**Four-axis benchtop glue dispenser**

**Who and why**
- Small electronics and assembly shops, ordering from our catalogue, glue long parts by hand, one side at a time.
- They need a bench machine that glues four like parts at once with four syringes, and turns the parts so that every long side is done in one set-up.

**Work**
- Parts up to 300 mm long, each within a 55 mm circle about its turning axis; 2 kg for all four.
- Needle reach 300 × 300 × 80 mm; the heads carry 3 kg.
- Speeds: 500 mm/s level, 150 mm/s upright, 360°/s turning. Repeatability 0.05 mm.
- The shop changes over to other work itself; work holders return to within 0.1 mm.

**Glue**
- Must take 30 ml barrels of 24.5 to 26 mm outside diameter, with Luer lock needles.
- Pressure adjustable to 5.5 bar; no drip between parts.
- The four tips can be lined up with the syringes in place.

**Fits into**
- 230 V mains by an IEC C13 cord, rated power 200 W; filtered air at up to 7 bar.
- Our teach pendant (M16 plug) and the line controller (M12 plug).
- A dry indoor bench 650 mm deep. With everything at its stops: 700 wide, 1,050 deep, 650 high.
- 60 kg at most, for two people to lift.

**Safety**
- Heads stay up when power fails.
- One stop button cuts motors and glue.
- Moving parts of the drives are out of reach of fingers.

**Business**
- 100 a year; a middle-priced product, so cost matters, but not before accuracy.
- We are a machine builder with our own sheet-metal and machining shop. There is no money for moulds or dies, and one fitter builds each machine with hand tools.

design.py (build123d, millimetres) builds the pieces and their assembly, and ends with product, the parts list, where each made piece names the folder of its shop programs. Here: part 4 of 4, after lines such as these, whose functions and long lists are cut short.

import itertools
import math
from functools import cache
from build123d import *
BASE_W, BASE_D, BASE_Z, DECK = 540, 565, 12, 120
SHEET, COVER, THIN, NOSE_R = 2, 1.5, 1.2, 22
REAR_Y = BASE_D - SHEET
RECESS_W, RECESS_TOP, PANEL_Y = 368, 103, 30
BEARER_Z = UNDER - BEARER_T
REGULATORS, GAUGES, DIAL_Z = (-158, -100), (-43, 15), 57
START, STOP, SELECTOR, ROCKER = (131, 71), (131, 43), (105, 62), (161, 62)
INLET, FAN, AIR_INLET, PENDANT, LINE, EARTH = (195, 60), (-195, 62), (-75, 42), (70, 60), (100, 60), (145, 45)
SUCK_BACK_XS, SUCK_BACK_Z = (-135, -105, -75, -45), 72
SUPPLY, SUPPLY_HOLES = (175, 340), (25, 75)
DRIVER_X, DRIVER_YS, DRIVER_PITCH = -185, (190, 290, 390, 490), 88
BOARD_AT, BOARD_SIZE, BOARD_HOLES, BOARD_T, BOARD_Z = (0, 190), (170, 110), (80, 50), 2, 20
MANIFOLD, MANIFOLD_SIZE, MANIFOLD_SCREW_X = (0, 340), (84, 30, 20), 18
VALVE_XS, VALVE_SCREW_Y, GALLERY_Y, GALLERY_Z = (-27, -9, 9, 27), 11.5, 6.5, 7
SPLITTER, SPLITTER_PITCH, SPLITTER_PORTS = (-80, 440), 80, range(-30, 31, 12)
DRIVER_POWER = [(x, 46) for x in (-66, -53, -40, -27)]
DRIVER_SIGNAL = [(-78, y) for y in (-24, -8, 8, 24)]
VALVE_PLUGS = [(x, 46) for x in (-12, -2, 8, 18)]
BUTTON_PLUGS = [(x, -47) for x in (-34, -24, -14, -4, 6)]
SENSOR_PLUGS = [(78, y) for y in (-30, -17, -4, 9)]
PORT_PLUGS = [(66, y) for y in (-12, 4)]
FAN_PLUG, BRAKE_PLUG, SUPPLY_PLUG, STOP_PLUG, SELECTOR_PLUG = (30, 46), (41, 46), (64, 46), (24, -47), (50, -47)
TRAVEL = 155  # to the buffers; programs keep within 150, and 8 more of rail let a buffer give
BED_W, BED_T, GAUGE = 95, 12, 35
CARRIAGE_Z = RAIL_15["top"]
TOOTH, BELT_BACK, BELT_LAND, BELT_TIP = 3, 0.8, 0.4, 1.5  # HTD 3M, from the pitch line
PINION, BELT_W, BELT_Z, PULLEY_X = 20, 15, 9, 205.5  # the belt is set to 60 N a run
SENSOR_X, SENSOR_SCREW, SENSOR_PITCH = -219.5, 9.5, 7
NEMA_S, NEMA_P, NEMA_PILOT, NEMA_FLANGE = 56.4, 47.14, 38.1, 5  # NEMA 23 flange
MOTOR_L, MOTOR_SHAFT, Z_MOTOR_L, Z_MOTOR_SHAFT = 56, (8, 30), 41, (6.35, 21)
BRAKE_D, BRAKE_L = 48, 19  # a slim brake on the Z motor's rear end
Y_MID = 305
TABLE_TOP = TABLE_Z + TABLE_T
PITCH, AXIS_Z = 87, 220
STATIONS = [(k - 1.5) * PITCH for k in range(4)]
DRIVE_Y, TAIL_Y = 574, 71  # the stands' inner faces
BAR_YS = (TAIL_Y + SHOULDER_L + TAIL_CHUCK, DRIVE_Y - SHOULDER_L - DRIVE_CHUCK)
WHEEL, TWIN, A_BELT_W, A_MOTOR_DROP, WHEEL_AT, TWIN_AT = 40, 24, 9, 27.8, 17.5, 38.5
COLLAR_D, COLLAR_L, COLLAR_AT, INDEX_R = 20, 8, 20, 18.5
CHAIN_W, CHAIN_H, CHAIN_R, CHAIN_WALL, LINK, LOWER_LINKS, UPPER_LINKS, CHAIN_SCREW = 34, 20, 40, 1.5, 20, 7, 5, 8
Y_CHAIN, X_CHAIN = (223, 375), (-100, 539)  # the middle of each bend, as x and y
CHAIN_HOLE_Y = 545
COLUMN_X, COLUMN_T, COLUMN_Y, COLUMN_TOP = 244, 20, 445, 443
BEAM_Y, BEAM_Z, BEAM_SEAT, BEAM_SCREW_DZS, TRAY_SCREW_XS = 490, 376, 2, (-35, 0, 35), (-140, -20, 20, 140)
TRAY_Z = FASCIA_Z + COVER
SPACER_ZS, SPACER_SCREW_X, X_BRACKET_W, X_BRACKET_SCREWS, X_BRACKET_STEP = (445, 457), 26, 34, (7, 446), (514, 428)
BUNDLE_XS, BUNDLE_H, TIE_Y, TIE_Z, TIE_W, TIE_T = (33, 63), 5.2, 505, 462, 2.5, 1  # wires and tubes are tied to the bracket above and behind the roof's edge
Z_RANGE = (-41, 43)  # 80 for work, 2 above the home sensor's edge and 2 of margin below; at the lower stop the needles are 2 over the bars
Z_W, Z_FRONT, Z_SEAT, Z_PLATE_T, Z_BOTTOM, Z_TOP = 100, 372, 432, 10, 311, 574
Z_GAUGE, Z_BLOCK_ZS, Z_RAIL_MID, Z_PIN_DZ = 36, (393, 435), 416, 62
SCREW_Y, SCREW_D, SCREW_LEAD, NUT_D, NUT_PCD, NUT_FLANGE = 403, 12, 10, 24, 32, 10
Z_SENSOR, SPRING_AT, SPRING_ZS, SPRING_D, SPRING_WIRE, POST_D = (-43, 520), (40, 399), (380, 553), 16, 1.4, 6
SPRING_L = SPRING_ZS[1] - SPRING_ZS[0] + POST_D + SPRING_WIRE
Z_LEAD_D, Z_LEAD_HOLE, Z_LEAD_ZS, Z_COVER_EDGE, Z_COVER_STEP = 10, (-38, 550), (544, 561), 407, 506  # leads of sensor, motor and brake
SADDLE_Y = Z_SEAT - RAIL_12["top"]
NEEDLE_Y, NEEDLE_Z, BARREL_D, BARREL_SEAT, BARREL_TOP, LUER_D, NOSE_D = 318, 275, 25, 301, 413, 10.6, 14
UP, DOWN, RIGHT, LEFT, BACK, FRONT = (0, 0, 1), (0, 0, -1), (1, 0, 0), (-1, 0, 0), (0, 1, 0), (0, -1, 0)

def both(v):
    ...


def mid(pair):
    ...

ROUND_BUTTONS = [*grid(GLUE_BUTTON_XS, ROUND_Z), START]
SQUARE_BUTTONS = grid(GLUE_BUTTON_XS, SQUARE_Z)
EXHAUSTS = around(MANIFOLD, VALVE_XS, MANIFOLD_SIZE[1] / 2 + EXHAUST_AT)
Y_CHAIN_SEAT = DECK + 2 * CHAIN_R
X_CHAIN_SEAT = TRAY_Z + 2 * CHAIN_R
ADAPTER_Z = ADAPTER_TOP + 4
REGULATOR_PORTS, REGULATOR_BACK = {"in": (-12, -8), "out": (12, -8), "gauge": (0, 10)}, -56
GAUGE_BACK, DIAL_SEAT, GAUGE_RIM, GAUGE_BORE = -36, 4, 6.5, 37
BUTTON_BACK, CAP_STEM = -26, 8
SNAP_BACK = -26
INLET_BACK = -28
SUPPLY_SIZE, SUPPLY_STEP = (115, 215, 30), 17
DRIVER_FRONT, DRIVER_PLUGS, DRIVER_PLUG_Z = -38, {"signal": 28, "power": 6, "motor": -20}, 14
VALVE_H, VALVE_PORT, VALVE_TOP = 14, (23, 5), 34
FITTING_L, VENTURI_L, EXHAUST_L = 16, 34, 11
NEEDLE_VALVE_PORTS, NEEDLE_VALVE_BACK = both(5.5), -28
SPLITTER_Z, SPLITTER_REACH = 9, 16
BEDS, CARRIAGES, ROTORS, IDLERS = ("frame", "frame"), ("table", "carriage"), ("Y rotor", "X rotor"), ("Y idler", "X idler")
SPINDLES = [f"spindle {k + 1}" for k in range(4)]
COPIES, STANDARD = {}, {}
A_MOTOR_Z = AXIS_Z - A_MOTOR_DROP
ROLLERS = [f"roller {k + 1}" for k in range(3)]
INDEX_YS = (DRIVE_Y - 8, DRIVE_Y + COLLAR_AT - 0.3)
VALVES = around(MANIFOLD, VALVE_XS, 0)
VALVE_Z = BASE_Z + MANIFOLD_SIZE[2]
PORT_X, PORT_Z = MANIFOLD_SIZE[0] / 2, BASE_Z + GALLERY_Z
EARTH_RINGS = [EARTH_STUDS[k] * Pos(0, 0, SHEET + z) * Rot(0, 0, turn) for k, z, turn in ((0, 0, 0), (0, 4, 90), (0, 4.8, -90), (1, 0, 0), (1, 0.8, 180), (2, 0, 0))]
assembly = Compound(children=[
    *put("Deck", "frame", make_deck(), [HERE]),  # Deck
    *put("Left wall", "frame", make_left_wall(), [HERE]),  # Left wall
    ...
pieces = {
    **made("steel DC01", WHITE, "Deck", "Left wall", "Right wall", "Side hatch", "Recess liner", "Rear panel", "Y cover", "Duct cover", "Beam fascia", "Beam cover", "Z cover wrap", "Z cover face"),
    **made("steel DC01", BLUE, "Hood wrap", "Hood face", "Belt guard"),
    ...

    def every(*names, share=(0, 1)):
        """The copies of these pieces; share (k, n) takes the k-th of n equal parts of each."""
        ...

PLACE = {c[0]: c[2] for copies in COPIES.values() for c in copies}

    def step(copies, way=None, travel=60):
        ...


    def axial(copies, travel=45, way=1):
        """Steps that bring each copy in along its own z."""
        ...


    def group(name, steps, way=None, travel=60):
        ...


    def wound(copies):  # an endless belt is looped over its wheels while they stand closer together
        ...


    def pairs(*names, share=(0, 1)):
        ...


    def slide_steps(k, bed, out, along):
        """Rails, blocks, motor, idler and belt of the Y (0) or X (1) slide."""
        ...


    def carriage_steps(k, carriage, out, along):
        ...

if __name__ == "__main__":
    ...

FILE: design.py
    def spindle_steps(j, spindle, out):
        """Each bearing is pressed on by its inner ring, and its outer ring slides into the stand; out is the way that the journal points."""
        inward, own = [-v for v in out], (j, 8)
        shaft = step(spindle) + step(every("Chuck bearing outer", "Chuck bearing inner", share=own), out, 80) + step(every("Bearing spacer", share=own), out, 80)
        return [*step(f"Bore circlip-{j + 1}", out), *group(spindle + " with bearing", shaft, inward, 90),
                *step(every("End bearing outer", "End bearing inner", share=own), out, 80), *step(every("Circlip", share=own), out, 70)]

    panel_steps = [
        *step("Control panel"), *step("Bonding stud-2", FRONT), *axial(["Earth terminal-6"]), *axial(["Bonding nut-3"]), *step("Regulator", BACK), *axial("Regulator nut"),
        *[s for unit in pairs("Gauge case", "Gauge dial", "Gauge pointer") for s in step(unit, BACK)], *axial("Gauge glass"), *axial("Gauge bezel"),
        *[s for names in (("Round button", "Green cap"), ("Stop button", "Red cap"), ("Square button", "Square cap"), ("Mains switch", "Mains rocker")) for unit in pairs(*names) for s in step(unit, FRONT)],
        *axial("Button nut"), *axial("Program selector")]
    stands = [(f"Spindle stand-{k + 1}", [(2 * k + 1, f"Tail spindle-{k + 1}", FRONT)]) for k in range(4)] + [
        ("Spindle stand-5", [(0, "Drive spindle-1", BACK)]), ("Spindle stand-6", [(6, "Drive spindle-4", BACK)]), ("Motor stand-1", [(2, "Drive spindle-2", BACK), (4, "Drive spindle-3", BACK)])]
    table_steps = [
        *step("Table"), *axial("Stand dowel"), *[s for name, held in stands for s in group(name + " unit", step(name) + [s for h in held for s in spindle_steps(*h)], UP)], *axial("Stand screw"),
        *axial("Bar dowel"), *axial("A motor nut"), *step("Belt guard", BACK, 90), *axial("Guard screw"), *step("Index sensor", BACK), *axial("Index sensor nut"),
        *step("Index collar", BACK), *axial("Index screw", 14), *step("A wheel", BACK), *axial("Wheel screw", 14),
        *group("A motor", step(every("Motor", "Motor shaft", share=(2, 3))) + axial("A pinion") + axial(["Pulley screw-3"]), FRONT), *wound(every("A belt")), *axial("A motor screw", 90),
        *step("Roller angle", UP, 100), *axial("Angle screw", 80), *group("link drive", step("Twin pulley") + axial("Twin screw", 20) + wound(every("Link belt")), BACK),
        *[s for unit in pairs("Roller hub", "Roller") for s in step(unit, BACK)], *axial("Roller screw"), *axial("Roller nut", 10),
        *group("Y chain bracket", step("Table chain bracket") + axial(every("Bracket nut", share=(0, 2))), DOWN, 120), *axial(every("Bracket screw", share=(0, 2)))]
    screw_steps = [
        *step(every("Ball screw", "Ball nut")), *group("saddle", step("Z saddle") + step("Home flag-3", UP) + axial(every("Flag screw", share=(2, 3))), UP, 100), *axial("Ball nut screw"),
        *group("thrust bearings", step("Thrust block") + step("Bore circlip-9", UP) + step(every("Thrust bearing outer", "Thrust bearing inner", share=(0, 2)), DOWN) + step(every("Thrust bearing outer", "Thrust bearing inner", share=(1, 2)), UP)
               + step("Upper cushion", DOWN), UP),
        *axial("Shim ring"), *axial(["Lock nut-1"]), *axial(["Lock nut-2"]), *step("Coupling", UP), *axial(["Coupling screw-1"])]
    z_steps = [
        *step("Z back plate"), *axial("Z rail pin"), *step("Z rail", FRONT), *axial("Z rail screw"), *step(every("Z block")[::2], UP, 160), *step(every("Z block")[1::2], UP, 120),
        *[s for n in ("Home sensor", "Sensor screw") for s in axial(every(n, share=(2, 3)))],
        *group("Z screw", screw_steps, FRONT), *axial("Saddle screw"),
        *group("Z foot", step("Z bottom plate") + step("Lower cushion", UP), DOWN), *axial("Back plate screw"), *axial("Thrust block screw"),
        *step("Z motor plate", FRONT, 70), *axial("Motor plate screw"), *step(every("Z motor", "Z brake", "Z motor shaft"), UP, 95), *axial(every("Motor screw", share=(2, 3)), 80), *axial(["Coupling screw-2"]),
        *step("Balance spring", RIGHT), *axial("Upper spring post", 70), *axial("Lower spring post")]
    bridge_steps = [
        *slide_steps(1, "Beam", FRONT, RIGHT), *carriage_steps(1, "X carriage", FRONT, RIGHT),
        *group("X chain bracket", step("Carriage chain bracket") + axial(every("Bracket nut", share=(1, 2))), UP), *axial(every("Bracket screw", share=(1, 2))),
        *step("Left column", LEFT), *group("duct", step("Right column") + step("Duct cover", LEFT) + axial("Duct screw"), RIGHT), *axial("Beam screw"),
        *group("fascia", step("Beam fascia") + axial("Fascia nut", 10), FRONT), *axial("Fascia screw")]
    rear_steps = [
        *step("Rear panel"), *step("Earth stud", BACK), *[s for c in ("Earth terminal-1", "Earth nut-1", "Earth terminal-2", "Earth terminal-3", "Bonding nut-1") for s in axial([c])],
        *step("Suck-back valve", FRONT), *axial("Suck-back nut"),
        *[s for n in ("Mains inlet", "Inlet screw", "Inlet nut", "Fan", "Fan screw", "Fan nut", "Pendant socket", "Pendant nut", "Line socket", "Line nut", "Air inlet", "Air inlet nut") for s in axial(n)]]
    floor_steps = [
        *step("Floor"), *axial("Sill nut"), *axial("Driver nut"), *step("Board standoff", DOWN),
        *[s for n in ("Power supply", "Supply screw", "Stepper driver", "Driver screw", "Motion board", "Board screw", "Air splitter") for s in axial(n)],
        *group("valves", step("Valve manifold") + [s for n in ("Glue valve", "Valve screw", "Manifold fitting", "Venturi") for s in axial(n)], UP), *axial("Air screw")]
    order = [
        *step("Deck"), *step("Left wall", LEFT), *step("Right wall", RIGHT), *step("Recess liner", DOWN, 120), *axial("Wall nut", 15), *axial("Hatch nut", 15), *axial("Liner nut", 10),
        *step("Bonding stud-1", DOWN), *[s for c in ("Earth terminal-4", "Earth terminal-5", "Bonding nut-2") for s in axial([c], 15)],
        *step("Front bearer", BACK, 560), *step("Rear bearer", BACK, 130), *axial("Deck screw"), *axial("Wall screw"), *axial("Column dowel"), *axial("Bed dowel"), *axial("Grommet"),
        *group("Y slide", slide_steps(0, "Y bed", UP, BACK), DOWN, 130), *axial("Bed screw", 100), *carriage_steps(0, "Y carriage", UP, BACK),
        *axial("Riser dowel"), *step("Riser", UP), *axial("Riser screw"), *axial("Table dowel"), *axial("Cover standoff"), *step("Y cover", UP), *axial("Y cover screw"),
        *group("panel", panel_steps, DOWN, 130), *axial("Panel screw"),
        *group("fixture", table_steps, UP, 120), *axial("Table screw"),
        *step("Drag chain-1", RIGHT), *axial("Chain foot screw"), *axial("Chain head screw"),
        *step("Work bar", UP), *axial("Bar screw"),
        *[s for k, way in enumerate((FRONT, BACK)) for s in group(f"hood {k + 1}", step(f"Hood wrap-{k + 1}") + step(f"Hood face-{k + 1}", way), way, 80)], *axial("Hood screw"),
        *group("Z unit", z_steps)[:1],
        *group("bridge", [*bridge_steps, *step("Top spacer", UP), *step("@Z unit", FRONT, 100), *axial("Spacer screw"), *axial("Bottom plate screw"),
                          *[{"put": [c], "in_place": "tied"} for c in every("Cable tie")],
                          *group("tray", step("Beam cover") + axial("Tray nut") + step("Drag chain-2", FRONT, 100) + axial(every("Chain screw", share=(0, 2)), 130), BACK, 100),
                          *axial("Beam cover screw"), *axial(every("Chain screw", share=(1, 2)))], UP, 200), *axial("Column screw", 140),
        *group("Z cover", step("Z cover wrap") + step("Z cover face", FRONT), FRONT, 90), *axial("Z cover screw"),
        *step("Left cheek", LEFT), *step("Right cheek", RIGHT), *axial("Cheek screw"), *step("Face plate", FRONT), *axial("Face screw"),
        *step("Head bar", FRONT), *axial("Head bar screw"), *[s for k in (3, 2, 1, 0) for s in step(f"Slot nut-{k + 1}", LEFT, 130) + step(f"Slot nut-{8 - k}", RIGHT, 130)],
        *[s for k in range(4) for s in group(f"holder {k + 1}", step(f"Head holder-{k + 1}") + axial(every("Trim screw", share=(k, 4))), FRONT)], *axial("Holder screw"),
        *[s for unit in pairs("Barrel", "Piston", "Air adapter", "Adapter elbow") for s in step(unit, UP, 140)], *axial("Thumb screw", 20), *step("Needle", DOWN, 20),
        *group("rear", rear_steps, BACK), *axial(every("Rear screw")[:4]), *group("electrics", floor_steps, DOWN, 90), *axial(every("Rear screw")[4:]),
        *axial("Floor screw"), *step("Foot", DOWN), *axial("Foot screw"),
        *axial("Side hatch"), *axial("Hatch screw")]  # the leads are plugged in through the open hatches

    # ------------------------------------------------------------ joins
    def joined(how, firsts, seconds):
        return [[c, seconds[k * len(seconds) // len(firsts)], how] for k, c in enumerate(firsts)]

    SHAFTS = [c for pair in pairs("Drive spindle", "Tail spindle") for c in pair]
    STANDS = [dict((h[0], name) for name, held in stands for h in held)[j] for j in range(8)]
    # Set screws, tension screws, buffers and spring posts go in with threadlocker, which is not listed as a join
    joins = [
        *joined("weld", every("Left wall", "Right wall"), ["Deck-1"]),  # TIG, ground flush
        ["Recess liner-1", "Deck-1", "weld"],  # stitched, 15 long in every 60
        *joined("weld", every("Hood face", "Z cover face"), every("Hood wrap", "Z cover wrap")),  # TIG, ground flush
        *[j for nut, hosts in (("Wall nut", ("Left wall", "Right wall")), ("Hatch nut", ("Left wall", "Right wall")), ("Liner nut", ("Recess liner",)), ("Sill nut", ("Floor",)), ("Driver nut", ("Floor",)), ("Board standoff", ("Floor",)),
                               ("Earth stud", ("Rear panel",)), ("Bonding stud", ("Right wall", "Control panel")), ("Bracket nut", ("Table chain bracket", "Carriage chain bracket")),
                               ("Fascia nut", ("Beam fascia",)), ("Tray nut", ("Beam cover",)), ("Thrust bearing outer", ("Thrust block",)), ("Column dowel", ("Rear bearer",)),
                               ("Bed dowel", ("Rear bearer",)), ("Rail pin", ("Y bed", "Beam")), ("Z rail pin", ("Z back plate",)), ("Riser dowel", ("Y carriage",)), ("Table dowel", ("Riser",)),
                               ("Stand dowel", ("Table",)), ("Bar dowel", ("Drive spindle",))) for j in joined("press", every(nut), every(*hosts))],
        *joined("press", every("Thrust bearing inner"), ["Ball screw-1"]),  # push fits, which the lock nuts hold
        *[j for inner, unit in (("Green cap", "Round button"), ("Red cap", "Stop button"), ("Square cap", "Square button"), ("Piston", "Barrel"), ("Adapter elbow", "Air adapter"))
          for j in joined("press", every(inner), every(unit))],
        *joined("glue", every("Lower cushion", "Upper cushion"), every("Z bottom plate", "Thrust block")),
        *[j for n in ("Chuck", "End") for j in joined("press", every(n + " bearing inner"), SHAFTS)],
        *joined("clamp", every("Twin pulley"), every("Drive spindle")), *joined("tie", every("Cable tie"), ["Carriage chain bracket-1"]),
        *joined("snap", every("Circlip"), SHAFTS), *joined("snap", every("Bore circlip"), [*STANDS, "Thrust block-1"]),
        *joined("snap", every("Program selector", "Mains switch"), ["Control panel-1"]), ["Grommet-1", "Deck-1", "snap"]]

    # ------------------------------------------------------------ wires and tubes
    def cable(d, finish, *corners):
        """Through corners (x, y, z), rounded to 3.2 d or to a fourth number; a body's name stands before the corners that it carries."""
        body, spots = "frame", []
        for c in corners:
            if isinstance(c, str):
                body = c
            else:
                spots.append((body, Vector(c[:3]), c[3] if len(c) > 3 else 3.2 * d))
        ways = [(b[1] - a[1]).normalized() for a, b in zip(spots, spots[1:])]
        through = [(*spots[0][:2], ways[0])]
        for (body, p, r), before, after in zip(spots[1:], ways, ways[1:]):
            reach = r * math.tan(math.radians(before.get_angle(after)) / 2)
            through += [(body, p - before * reach, before), (body, p + after * reach, after)]
        through.append((*spots[-1][:2], ways[-1]))
        through = [a for a, b in zip(through, through[1:]) if (a[1] - b[1]).length > 1] + through[-1:]
        return {"d": d, "finish": finish, "through": [[b, [round(v, 2) for v in p], [round(v, 3) for v in w]] for b, p, w in through]}

    def twin(*corners):
        """A red and a black wire side by side."""
        return [cable(1.6, finish, *[(x + s * 1.5, y, z + s * 0.9 * bool(k)) for k, (x, y, z) in enumerate(corners)]) for s, finish in ((-1, "red plastic"), (1, "black plastic"))]

    def plug(p, z):
        """Up from a plug of the board to the height z."""
        return [(BOARD_AT[0] + p[0], BOARD_AT[1] + p[1], h) for h in (BOARD_Z + BOARD_T, z)]

    def driver(k, port, z):
        """Out of a driver's plug and up to the height z."""
        x, y, low = DRIVER_X + DRIVER_PLUGS[port], DRIVER_YS[k] + DRIVER_FRONT, BASE_Z + DRIVER_PLUG_Z
        return [(x, y, low), (x, y - 18, low), (x, y - 18, z)]

    def duct(x, y, low, high):
        return [(COLUMN_X + x, y, low), (COLUMN_X + x, y, high)]

    def x_chain(y, d, top):
        """Through the X chain in the lane y; then onto the bracket's tray, forward on it under the roof, and up the bracket to the height top."""
        low, high, bend = TRAY_Z + CHAIN_H / 2, X_CHAIN_SEAT + CHAIN_H / 2, X_CHAIN[0] - CHAIN_R
        x, lift = mid(BUNDLE_XS) + y - X_LANE_MID, SHEET + d / 2 + 0.1
        tray, back = X_BRACKET_STEP[1] + lift, BEAM_Y - CARRIAGE_Z + lift
        return [(60, y, low), (bend, y, low, CHAIN_R), "carriage", (bend, y, high, CHAIN_R), (4, y, high), (x, y, tray, 16), (x, back, tray), (x, back, top)]

    def y_chain(dx, z):
        x, low, bend = Y_CHAIN[0] + dx, DECK + CHAIN_H / 2, Y_CHAIN[1] - CHAIN_R
        return [(x, CHAIN_HOLE_Y + 1.5, z), (x, CHAIN_HOLE_Y + 1.5, low), (x, bend, low, CHAIN_R), "table", (x, bend, low + 2 * CHAIN_R, CHAIN_R)]

    def regulator(k, port, y):
        """Out of a regulator's port, back to y."""
        return [(REGULATORS[k] + REGULATOR_PORTS[port][0], v, DIAL_Z + REGULATOR_PORTS[port][1]) for v in (PANEL_Y - REGULATOR_BACK, y)]

    def needle_valve(k, port, y):
        """Out of a suck-back valve's port, forward to y."""
        return [(SUCK_BACK_XS[k] + NEEDLE_VALVE_PORTS[port], v, SUCK_BACK_Z) for v in (BASE_D + NEEDLE_VALVE_BACK, y)]

    def suck_back(k):
        """From a suck-back valve down behind the splitter, and under the syringes' tubes to its venturi."""
        start, lane, inlet = needle_valve(k, 1, 503), 458 + 5 * k, MANIFOLD[1] + MANIFOLD_SIZE[1] / 2 + VENTURI_L
        return cable(4, AIR, *start, (start[0][0], lane, 30), (VALVES[k][0], lane, 30), (VALVES[k][0], inlet + 18, PORT_Z), (VALVES[k][0], inlet, PORT_Z))

    def terminal(k, reach=10):
        """Out of a ring terminal's barrel."""
        return [tuple((EARTH_RINGS[k] * Pos(17 + d, 0, 2.2)).position) for d in (0, reach)]

    def splitter(k, y):
        return [(SPLITTER[0] + SPLITTER_PORTS[k], v, BASE_Z + SPLITTER_Z) for v in (SPLITTER[1] - SPLITTER_REACH, y)]

    def head_tube(k):
        """From a valve up the right column and through the X chain; then down behind the face plate, where a loop takes up Z, to the syringe."""
        x, side, outer, lane, level = STATIONS[k], math.copysign(1, STATIONS[k]), k in (0, 3), 472 - 6 * k, VALVE_Z + VALVE_PORT[1]
        run, rise, y, high, tray = level + (0, 0, 5, 10)[k], (517, 511, 523, 529)[k], TUBE_LANES[k], (488, 482, 482, 482)[k], TRAY_Z + 15.5
        wide, drop = (side * 62, 430) if outer else (side * 54, 438)
        if outer:
            last = [(wide, drop, 320), "head", (wide, 390, 320), (side * 76, 362, 352), (x, 362, 352), (x, 362, ADAPTER_Z), (x, NEEDLE_Y + 10, ADAPTER_Z)]
        else:
            last = [(wide, drop, 345), "head", (wide, 420, 345), (side * 69, 405, 345), (side * 69, 405, ADAPTER_Z), (side * 69, NEEDLE_Y, ADAPTER_Z), (x + side * 10, NEEDLE_Y, ADAPTER_Z)]
        return cable(4, "clear", (VALVES[k][0], MANIFOLD[1] + VALVE_PORT[0], level), (VALVES[k][0], lane, run), (150, lane, run), (225, rise, run), *duct(9.5, rise, run, tray),
                     (215, rise, tray), (160, y, tray), (90, y, tray), *x_chain(y, 4, high), (wide, 463, high), (wide, drop, high), *last)

    WIRE, PALE, AIR, EARTH_WIRE = "black rubber", "#c8c8cc plastic", "#2a6fd0 plastic", "#8fb82a plastic"
    CHAIN_TOP, TRAY_RUN = DECK + CHAIN_H / 2 + 2 * CHAIN_R, TRAY_Z + CHAIN_H / 2
    X_LANE_MID, TUBE_LANES, (SENSOR_LANE, MOTOR_LANE, BRAKE_LANE) = 538.4, (530.3, 526, 546.5, 550.8), (534.1, 538.4, 542.7)
    (SENSOR_X_LEAD, SENSOR_Z_LEAD), (MOTOR_LEAD, BRAKE_LEAD) = Z_LEAD_HOLE, Z_LEAD_ZS
    TERMINALS = (SUPPLY[1] - SUPPLY_SIZE[1] / 2 + 1, BASE_Z + 14)
    Y_MOTOR_LEADS = (-NEMA_S / 2, Y_MID + PULLEY_X, BEARER_Z - BED_T - MOTOR_L + 6)
    X_MOTOR_LEADS = (PULLEY_X - NEMA_S / 2, BEAM_Y + BED_T + MOTOR_L - 6, BEAM_Z)
    A_MOTOR_LEADS = (NEMA_S / 2, DRIVE_Y - MOTOR_L + 6, A_MOTOR_Z - 12)
    # Supply rails
    #   mains, 115 or 230 V, 2 A: fused inlet -> two-pole rocker -> power supply; earth: inlet -> stud on the rear panel -> power supply with the floor, and on to the studs of shell and control panel
    #   24 V, 8.8 A: power supply -> motion board, where resettable fuses guard the thin branches: sensors 0.2 A, fan and 5 V converter 0.5 A, stop circuit 0.75 A
    #   24 V behind the stop button, 0.33 A: the button's first contact -> the Z brake, and through a diode the coils of K1 and K2; its second contact tells the controller
    #   24 V switched, 6.4 A: 7.5 A fuse -> K1 -> K2 (16 A each, in series) -> four drivers, and by a 0.75 A fuse four valves; K1 closes first and charges the rail through 22 ohm across K2
    #   5 V, 0.5 A: converter on the board -> controller, step and direction signals, and by a 0.35 A fuse the pendant
    # Loads and inputs
    #   Z, X, A and Y motors (2, 2.8, 2.8 and 2.8 A a phase): drivers 1 to 4 (3 A, 3,200 steps a turn), by 4 x 0.75 mm2 cables; each driver has a power and a signal cable from the board
    #   Z brake (0.29 A): the board's brake plug, by a two-core cable; it opens once the motor holds, and closes within 15 ms of a stop
    #   Y, X and Z home sensors and the A index sensor: optocouplers at the board's sensor plugs, by three-core cables
    #   glue valves (0.1 A each): the board's valve plugs; fan: its own plug
    #   buttons and program selector: the board's front plugs; stop button: its own keyed plug, by a four-core cable
    #   pendant socket: RS-232 and 5 V; line socket: an isolated 24 V input (ready) and an isolated contact (busy), with no supply on its pins
    # Air, filtered and at 7 bar at most: inlet -> splitter -> two regulators (each with its gauge) -> manifold -> four valves -> four syringes
    # Suck-back: splitter -> four needle valves on the rear panel -> a venturi on each valve's third port, which exhausts through the floor
    cables = [
        cable(6, WIRE, (INLET[0], BASE_D + INLET_BACK, INLET[1] - 5), (INLET[0], 480, INLET[1] - 5), (INLET[0], 140, INLET[1] - 5), (ROCKER[0], 95, ROCKER[1] + 6), (ROCKER[0], PANEL_Y - SNAP_BACK, ROCKER[1] + 6)),
        cable(6, WIRE, (ROCKER[0], PANEL_Y - SNAP_BACK, ROCKER[1] - 6), (ROCKER[0], 85, ROCKER[1] - 6), (175, 130, 36), (210, 195, TERMINALS[1]), (210, *TERMINALS)),
        cable(2.5, EARTH_WIRE, (INLET[0], BASE_D + INLET_BACK, INLET[1] + 9), (INLET[0], 525, INLET[1] + 9), (172, 525, 69), (152, 545, 84), *terminal(0, 22)[::-1]),
        cable(2.5, EARTH_WIRE, *terminal(1, 13), (115, 500, 47), (115, 456, 54), (124, 430, 47), (182, 215, 47), (188, 215, TERMINALS[1]), (188, *TERMINALS)),
        cable(2.5, EARTH_WIRE, *terminal(2), (172, 480, 24), (242, 455, 24), (242, 235, 24), *terminal(3, 14)[::-1]),
        cable(2.5, EARTH_WIRE, *terminal(4, 14), (226, 100, 40), *terminal(5)[::-1]),
        cable(5, WIRE, (140, *TERMINALS), (140, 210, TERMINALS[1]), (105, 210, 44), *plug(SUPPLY_PLUG, 44)[::-1]),
        *[cable(4, WIRE, *plug(p, 56), *driver(k, "power", 56)[::-1]) for k, p in enumerate(DRIVER_POWER)],
        *[cable(3, "grey plastic", *plug(p, 47), *driver(k, "signal", 47)[::-1]) for k, p in enumerate(DRIVER_SIGNAL)],
        cable(5, WIRE, *driver(0, "motor", 82), (200, 510, 82), *duct(4, 525, 82, TRAY_RUN), (120, MOTOR_LANE, TRAY_RUN), *x_chain(MOTOR_LANE, 5, 512), (0, 478, MOTOR_LEAD), (0, SCREW_Y + NEMA_S / 2, MOTOR_LEAD)),
        cable(3, WIRE, *plug(BRAKE_PLUG, 70), (205, 510, 70), *duct(4, 529.5, 70, TRAY_RUN), (120, BRAKE_LANE, TRAY_RUN), *x_chain(BRAKE_LANE, 3, 525), (0, 478, BRAKE_LEAD), (0, SCREW_Y + BRAKE_D / 2, BRAKE_LEAD)),
        cable(5, WIRE, *driver(1, "motor", 76), *duct(4, 516, 76, TRAY_RUN), (140, 516, TRAY_RUN), (140, 516, BEAM_Z), (140, *X_MOTOR_LEADS[1:]), X_MOTOR_LEADS),
        cable(5, PALE, *driver(2, "motor", 70), (60, 460, 70), (160, 500, 88), *y_chain(-1.7, 88), (Y_CHAIN[0] - 1.7, 488, CHAIN_TOP), (185, 514, Y_CHAIN_SEAT + 4), (150, A_MOTOR_LEADS[1], TABLE_TOP + 3),
              (80, A_MOTOR_LEADS[1], TABLE_TOP + 3), (45, *A_MOTOR_LEADS[1:]), A_MOTOR_LEADS),
        cable(5, WIRE, *driver(3, "motor", 60), (-150, Y_MOTOR_LEADS[1], 60), (-100, Y_MOTOR_LEADS[1], 60), (-55, *Y_MOTOR_LEADS[1:]), Y_MOTOR_LEADS),
        cable(3, "grey plastic", *plug(SENSOR_PLUGS[0], 64), (-62, Y_MID + SENSOR_X, 64), (-62, Y_MID + SENSOR_X, BEARER_Z + 6), (-GAUGE - 6.7, Y_MID + SENSOR_X, BEARER_Z + 6)),
        cable(3, "grey plastic", *plug(SENSOR_PLUGS[1], 66), *duct(4, 510.5, 66, TRAY_RUN), (-238, 510.5, TRAY_RUN), (-238, 510.5, 434), (-238, BEAM_Y - 10, 434), (-238, BEAM_Y - 10, BEAM_Z + GAUGE), (SENSOR_X - 3.5, BEAM_Y - 10, BEAM_Z + GAUGE)),
        cable(3, "grey plastic", *plug(SENSOR_PLUGS[2], 62), (215, 500, 62), *duct(4, 520.5, 62, TRAY_RUN), (120, SENSOR_LANE, TRAY_RUN), *x_chain(SENSOR_LANE, 3, 500), (SENSOR_X_LEAD, 470, 520),
              (SENSOR_X_LEAD, 470, SENSOR_Z_LEAD), (SENSOR_X_LEAD, Z_SEAT - 10, SENSOR_Z_LEAD), (Z_SENSOR[0], Z_SEAT - 10, Z_SENSOR[1] + 3.5)),
        cable(3, PALE, *plug(SENSOR_PLUGS[3], 53), (150, 500, 53), (160, 520, 80), *y_chain(2.6, 80), (Y_CHAIN[0] + 2.6, 491, CHAIN_TOP), (187, 519, Y_CHAIN_SEAT + 4), (150, 532, TABLE_TOP + 2), (80, 532, TABLE_TOP + 2),
              (STATIONS[2], 548, AXIS_Z - INDEX_R), (STATIONS[2], INDEX_YS[0], AXIS_Z - INDEX_R)),
        *[c for p, (x, y) in zip(VALVE_PLUGS, VALVES) for c in twin(*plug(p, 58), (x, y - 35, 58), (x, y - 7.5, 58))],
        *twin(*plug(FAN_PLUG, 66), (-150, 290, 66), (-150, 510, 66), (FAN[0] + 27, 510, 66), (FAN[0] + 27, REAR_Y - 25, 76)),
        *[c for k, (p, (x, z)) in enumerate(zip(BUTTON_PLUGS, sorted(ROUND_BUTTONS + SQUARE_BUTTONS))) for c in twin(*plug(p, 38 + 4 * k), (x, 80, z), (x, PANEL_Y - BUTTON_BACK, z))],
        cable(4, WIRE, *plug(STOP_PLUG, 46), (STOP[0], 85, STOP[1]), (STOP[0], PANEL_Y - BUTTON_BACK, STOP[1])),
        cable(4, "grey plastic", *plug(SELECTOR_PLUG, 59), (SELECTOR[0], 90, SELECTOR[1]), (SELECTOR[0], PANEL_Y - SNAP_BACK, SELECTOR[1])),
        *[cable(4, "grey plastic", *plug(p, z), (x, 500, z), (x, 530, high), (x, BASE_D - 12, high)) for p, (x, high), z in zip(PORT_PLUGS, (PENDANT, LINE), (58, 52))],
        cable(6, AIR, (AIR_INLET[0], BASE_D - 20, AIR_INLET[1]), (AIR_INLET[0], 520, AIR_INLET[1]), (SPLITTER[0], 480, BASE_Z + SPLITTER_Z), (SPLITTER[0], SPLITTER[1] + SPLITTER_REACH, BASE_Z + SPLITTER_Z)),
        *[cable(4, AIR, *splitter(k, 405), (-125 + 8 * k, 370, 30), (-125 + 8 * k, 145, 30), *regulator(k, "in", 104)[::-1]) for k in (0, 1)],
        *[cable(4, AIR, *splitter(2 + k, 402), (SPLITTER[0] + SPLITTER_PORTS[2 + k], 402, 54), *needle_valve(k, 0, 480)[::-1]) for k in range(4)],
        *[suck_back(k) for k in range(4)],
        cable(4, AIR, *regulator(0, "out", 100), (-108, 155, 38), (-105, 290, 38), (-105, MANIFOLD[1] - GALLERY_Y, PORT_Z), (-PORT_X - FITTING_L, MANIFOLD[1] - GALLERY_Y, PORT_Z)),
        cable(4, AIR, *regulator(1, "out", 110), (-95, 150, PORT_Z), (-95, 275, PORT_Z), (85, 275, PORT_Z), (85, MANIFOLD[1] - GALLERY_Y, PORT_Z), (PORT_X + FITTING_L, MANIFOLD[1] - GALLERY_Y, PORT_Z)),
        *[cable(4, AIR, *regulator(k, "gauge", 104 + 10 * k), (x, 104 + 10 * k, DIAL_Z), (x, PANEL_Y - GAUGE_BACK, DIAL_Z)) for k, x in enumerate(GAUGES)],
        *[head_tube(k) for k in range(4)]]

    # ------------------------------------------------------------ motion
    def hinge(name, on, moves, copy):
        axis = Plane(PLACE[copy])
        return {"name": name, "type": "hinge", "on": on, "moves": moves, "at": [round(v, 3) for v in axis.origin], "axis": [round(v) for v in axis.z_dir]}

    bodies = {"frame": []}
    for copy, body, _ in itertools.chain(*COPIES.values()):
        if body != "frame":
            bodies.setdefault(body, []).append(copy)
    TURNS = ["A1", "A", "A3", "A4"]
    GLUE, CLEAR_OF_WORK = Z_RANGE[0] + 1, Z_RANGE[1] - 7
    flows = [
        {"of": "air", "bar": 5.5, "in": [1 - PORT_X - FITTING_L, MANIFOLD[1] - GALLERY_Y, PORT_Z], "out": [VALVES[0][0], MANIFOLD[1] - GALLERY_Y, VALVE_Z - 1], "bore": 2},
        {"of": "air", "bar": 5.5, "in": [VALVES[0][0], MANIFOLD[1] + GALLERY_Y, VALVE_Z - 1], "out": [*EXHAUSTS[0], PORT_Z - EXHAUST_L + 1], "bore": 2},
        {"of": "glue", "bar": 5.5, "in": [STATIONS[0], NEEDLE_Y, BARREL_SEAT + 12], "out": [STATIONS[0], NEEDLE_Y, NEEDLE_Z + 1], "bore": 0.6}]
    product = {
        "name": "Four-axis benchtop glue dispenser with four heads",
        "yearly": 100,
        "pieces": pieces,
        "bodies": bodies,
        "joins": joins,
        "joints": [
            {"name": "Y", "type": "slide", "on": "frame", "moves": "table", "at": [0, Y_MID, BEARER_Z + CARRIAGE_Z], "axis": BACK, "range": both(TRAVEL)},
            {"name": "X", "type": "slide", "on": "frame", "moves": "carriage", "at": [0, BEAM_Y - CARRIAGE_Z, BEAM_Z], "axis": RIGHT, "range": both(TRAVEL)},
            {"name": "Z", "type": "slide", "on": "carriage", "moves": "head", "at": [0, SADDLE_Y, mid(Z_BLOCK_ZS)], "axis": UP, "range": Z_RANGE},
            *[hinge(name, "table", SPINDLES[k], f"Drive spindle-{k + 1}") for k, name in enumerate(TURNS)],
            *[hinge(name, "frame", name, f"Drive pulley-{k + 1}") for k, name in enumerate(ROTORS)],
            *[hinge(name, "frame", name, f"Idler wheel-{k + 1}") for k, name in enumerate(IDLERS)],
            *[hinge(name, "table", name, f"Roller-{k + 1}") for k, name in enumerate(ROLLERS)],
            hinge("A rotor", "table", "A rotor", "A pinion-1"),
            hinge("Z rotor", "carriage", "Z rotor", "Thrust bearing inner-1")],
        "stops": [
            *[{"joint": name, "at": s * TRAVEL, "between": [f"{name} carriage-1", f"Buffer-{2 * k + (3 + s) // 2}"]} for k, name in enumerate("YX") for s in (-1, 1)],
            {"joint": "Z", "at": Z_RANGE[0], "between": ["Ball nut-1", "Lower cushion-1"]}, {"joint": "Z", "at": Z_RANGE[1], "between": ["Z saddle-1", "Upper cushion-1"]}],
        "couples": [
            *[{"follows": ROTORS[k], "drive": name, "ratio": -360 / (PINION * TOOTH), "between": [f"Drive pulley-{k + 1}", f"Belt jaw-{k + 1}"], "belt": f"Long belt-{k + 1}"} for k, name in enumerate("YX")],
            *[{"follows": IDLERS[k], "drive": ROTORS[k], "ratio": 1, "between": [f"Idler wheel-{k + 1}", f"Drive pulley-{k + 1}"], "belt": f"Long belt-{k + 1}"} for k in (0, 1)],
            {"follows": "Z rotor", "drive": "Z", "ratio": -360 / SCREW_LEAD, "between": ["Ball screw-1", "Ball nut-1"], "unit": True},
            {"follows": "A rotor", "drive": "A", "ratio": WHEEL / PINION, "between": ["A pinion-1", "A wheel-1"], "belt": "A belt-1"},
            *[{"follows": TURNS[a], "drive": TURNS[b], "ratio": 1, "between": [f"Twin pulley-{a + 1}", f"Twin pulley-{b + 1}"], "belt": f"Link belt-{k + 1}"} for k, (a, b) in enumerate(((0, 1), (2, 1), (3, 2)))],
            *[{"follows": name, "drive": TURNS[k], "between": [f"Roller-{k + 1}", f"Twin pulley-{k + 1}"], "belt": f"Link belt-{k + 1}", "crossed": True} for k, name in enumerate(ROLLERS)]],
        "drives": [  # rated at half the holding torque, or less
            {"joint": "Y", "by": ["Motor-1", "Motor shaft-1"], "rated": 60, "peak": 100, "speed": 500},
            {"joint": "X", "by": ["Motor-2", "Motor shaft-2"], "rated": 60, "peak": 100, "speed": 500},
            {"joint": "Z", "by": ["Z motor-1", "Z motor shaft-1"], "rated": 110, "peak": 280, "speed": 150, "brake": True},  # the brake holds 310 N, against 53 N of heads and payload
            {"joint": "A", "by": ["Motor-3", "Motor shaft-3"], "rated": 1, "peak": 2, "speed": 360}],
        "tools": [{"on": "Head bar-1", "at": [0, NEEDLE_Y, NEEDLE_Z], "payload_kg": 3}, {"on": "Table-1", "at": [0, mid(BAR_YS), AXIS_Z], "payload_kg": 2}],
        "springs": [{"copy": "Balance spring-1", "from": ["head", [*SPRING_AT, mid(SPRING_ZS) - SPRING_L / 2]], "to": ["carriage", [*SPRING_AT, mid(SPRING_ZS) + SPRING_L / 2]]}],
        "slings": [["Drag chain-1", "frame", "table"], ["Drag chain-2", "frame", "carriage"]],  # they roll on their links, and never come taut
        "cables": cables,
        "order": order,
        "show": [
            {"move": {"Y": 130, "Z": GLUE}, "seconds": 0.8}, {"move": {"Y": -130}, "seconds": 1.2, "steady": True}, {"move": {"Z": -10}, "seconds": 0.3},
            {"move": {"A": 90}, "seconds": 0.5}, {"move": {"Z": GLUE, "X": 7}, "seconds": 0.3}, {"move": {"Y": 130}, "seconds": 1.2, "steady": True},
            {"move": {"Z": CLEAR_OF_WORK}, "seconds": 0.5}, {"move": {"X": -140, "A": 180}, "seconds": 0.7}, {"move": {"X": 140, "Y": -100}, "seconds": 0.9}, {"move": {"X": 0, "Y": 0, "Z": 0, "A": 360}, "seconds": 0.7}],
        "carries": [{"on": every("Work bar"), "newtons": 20}, {"on": ["Head bar-1"], "newtons": 30}],
        "spec": {"size": [BASE_W, None, Z_TOP], "grams": 50000, "volts": 230, "watts": 200, "flows": flows},
    }
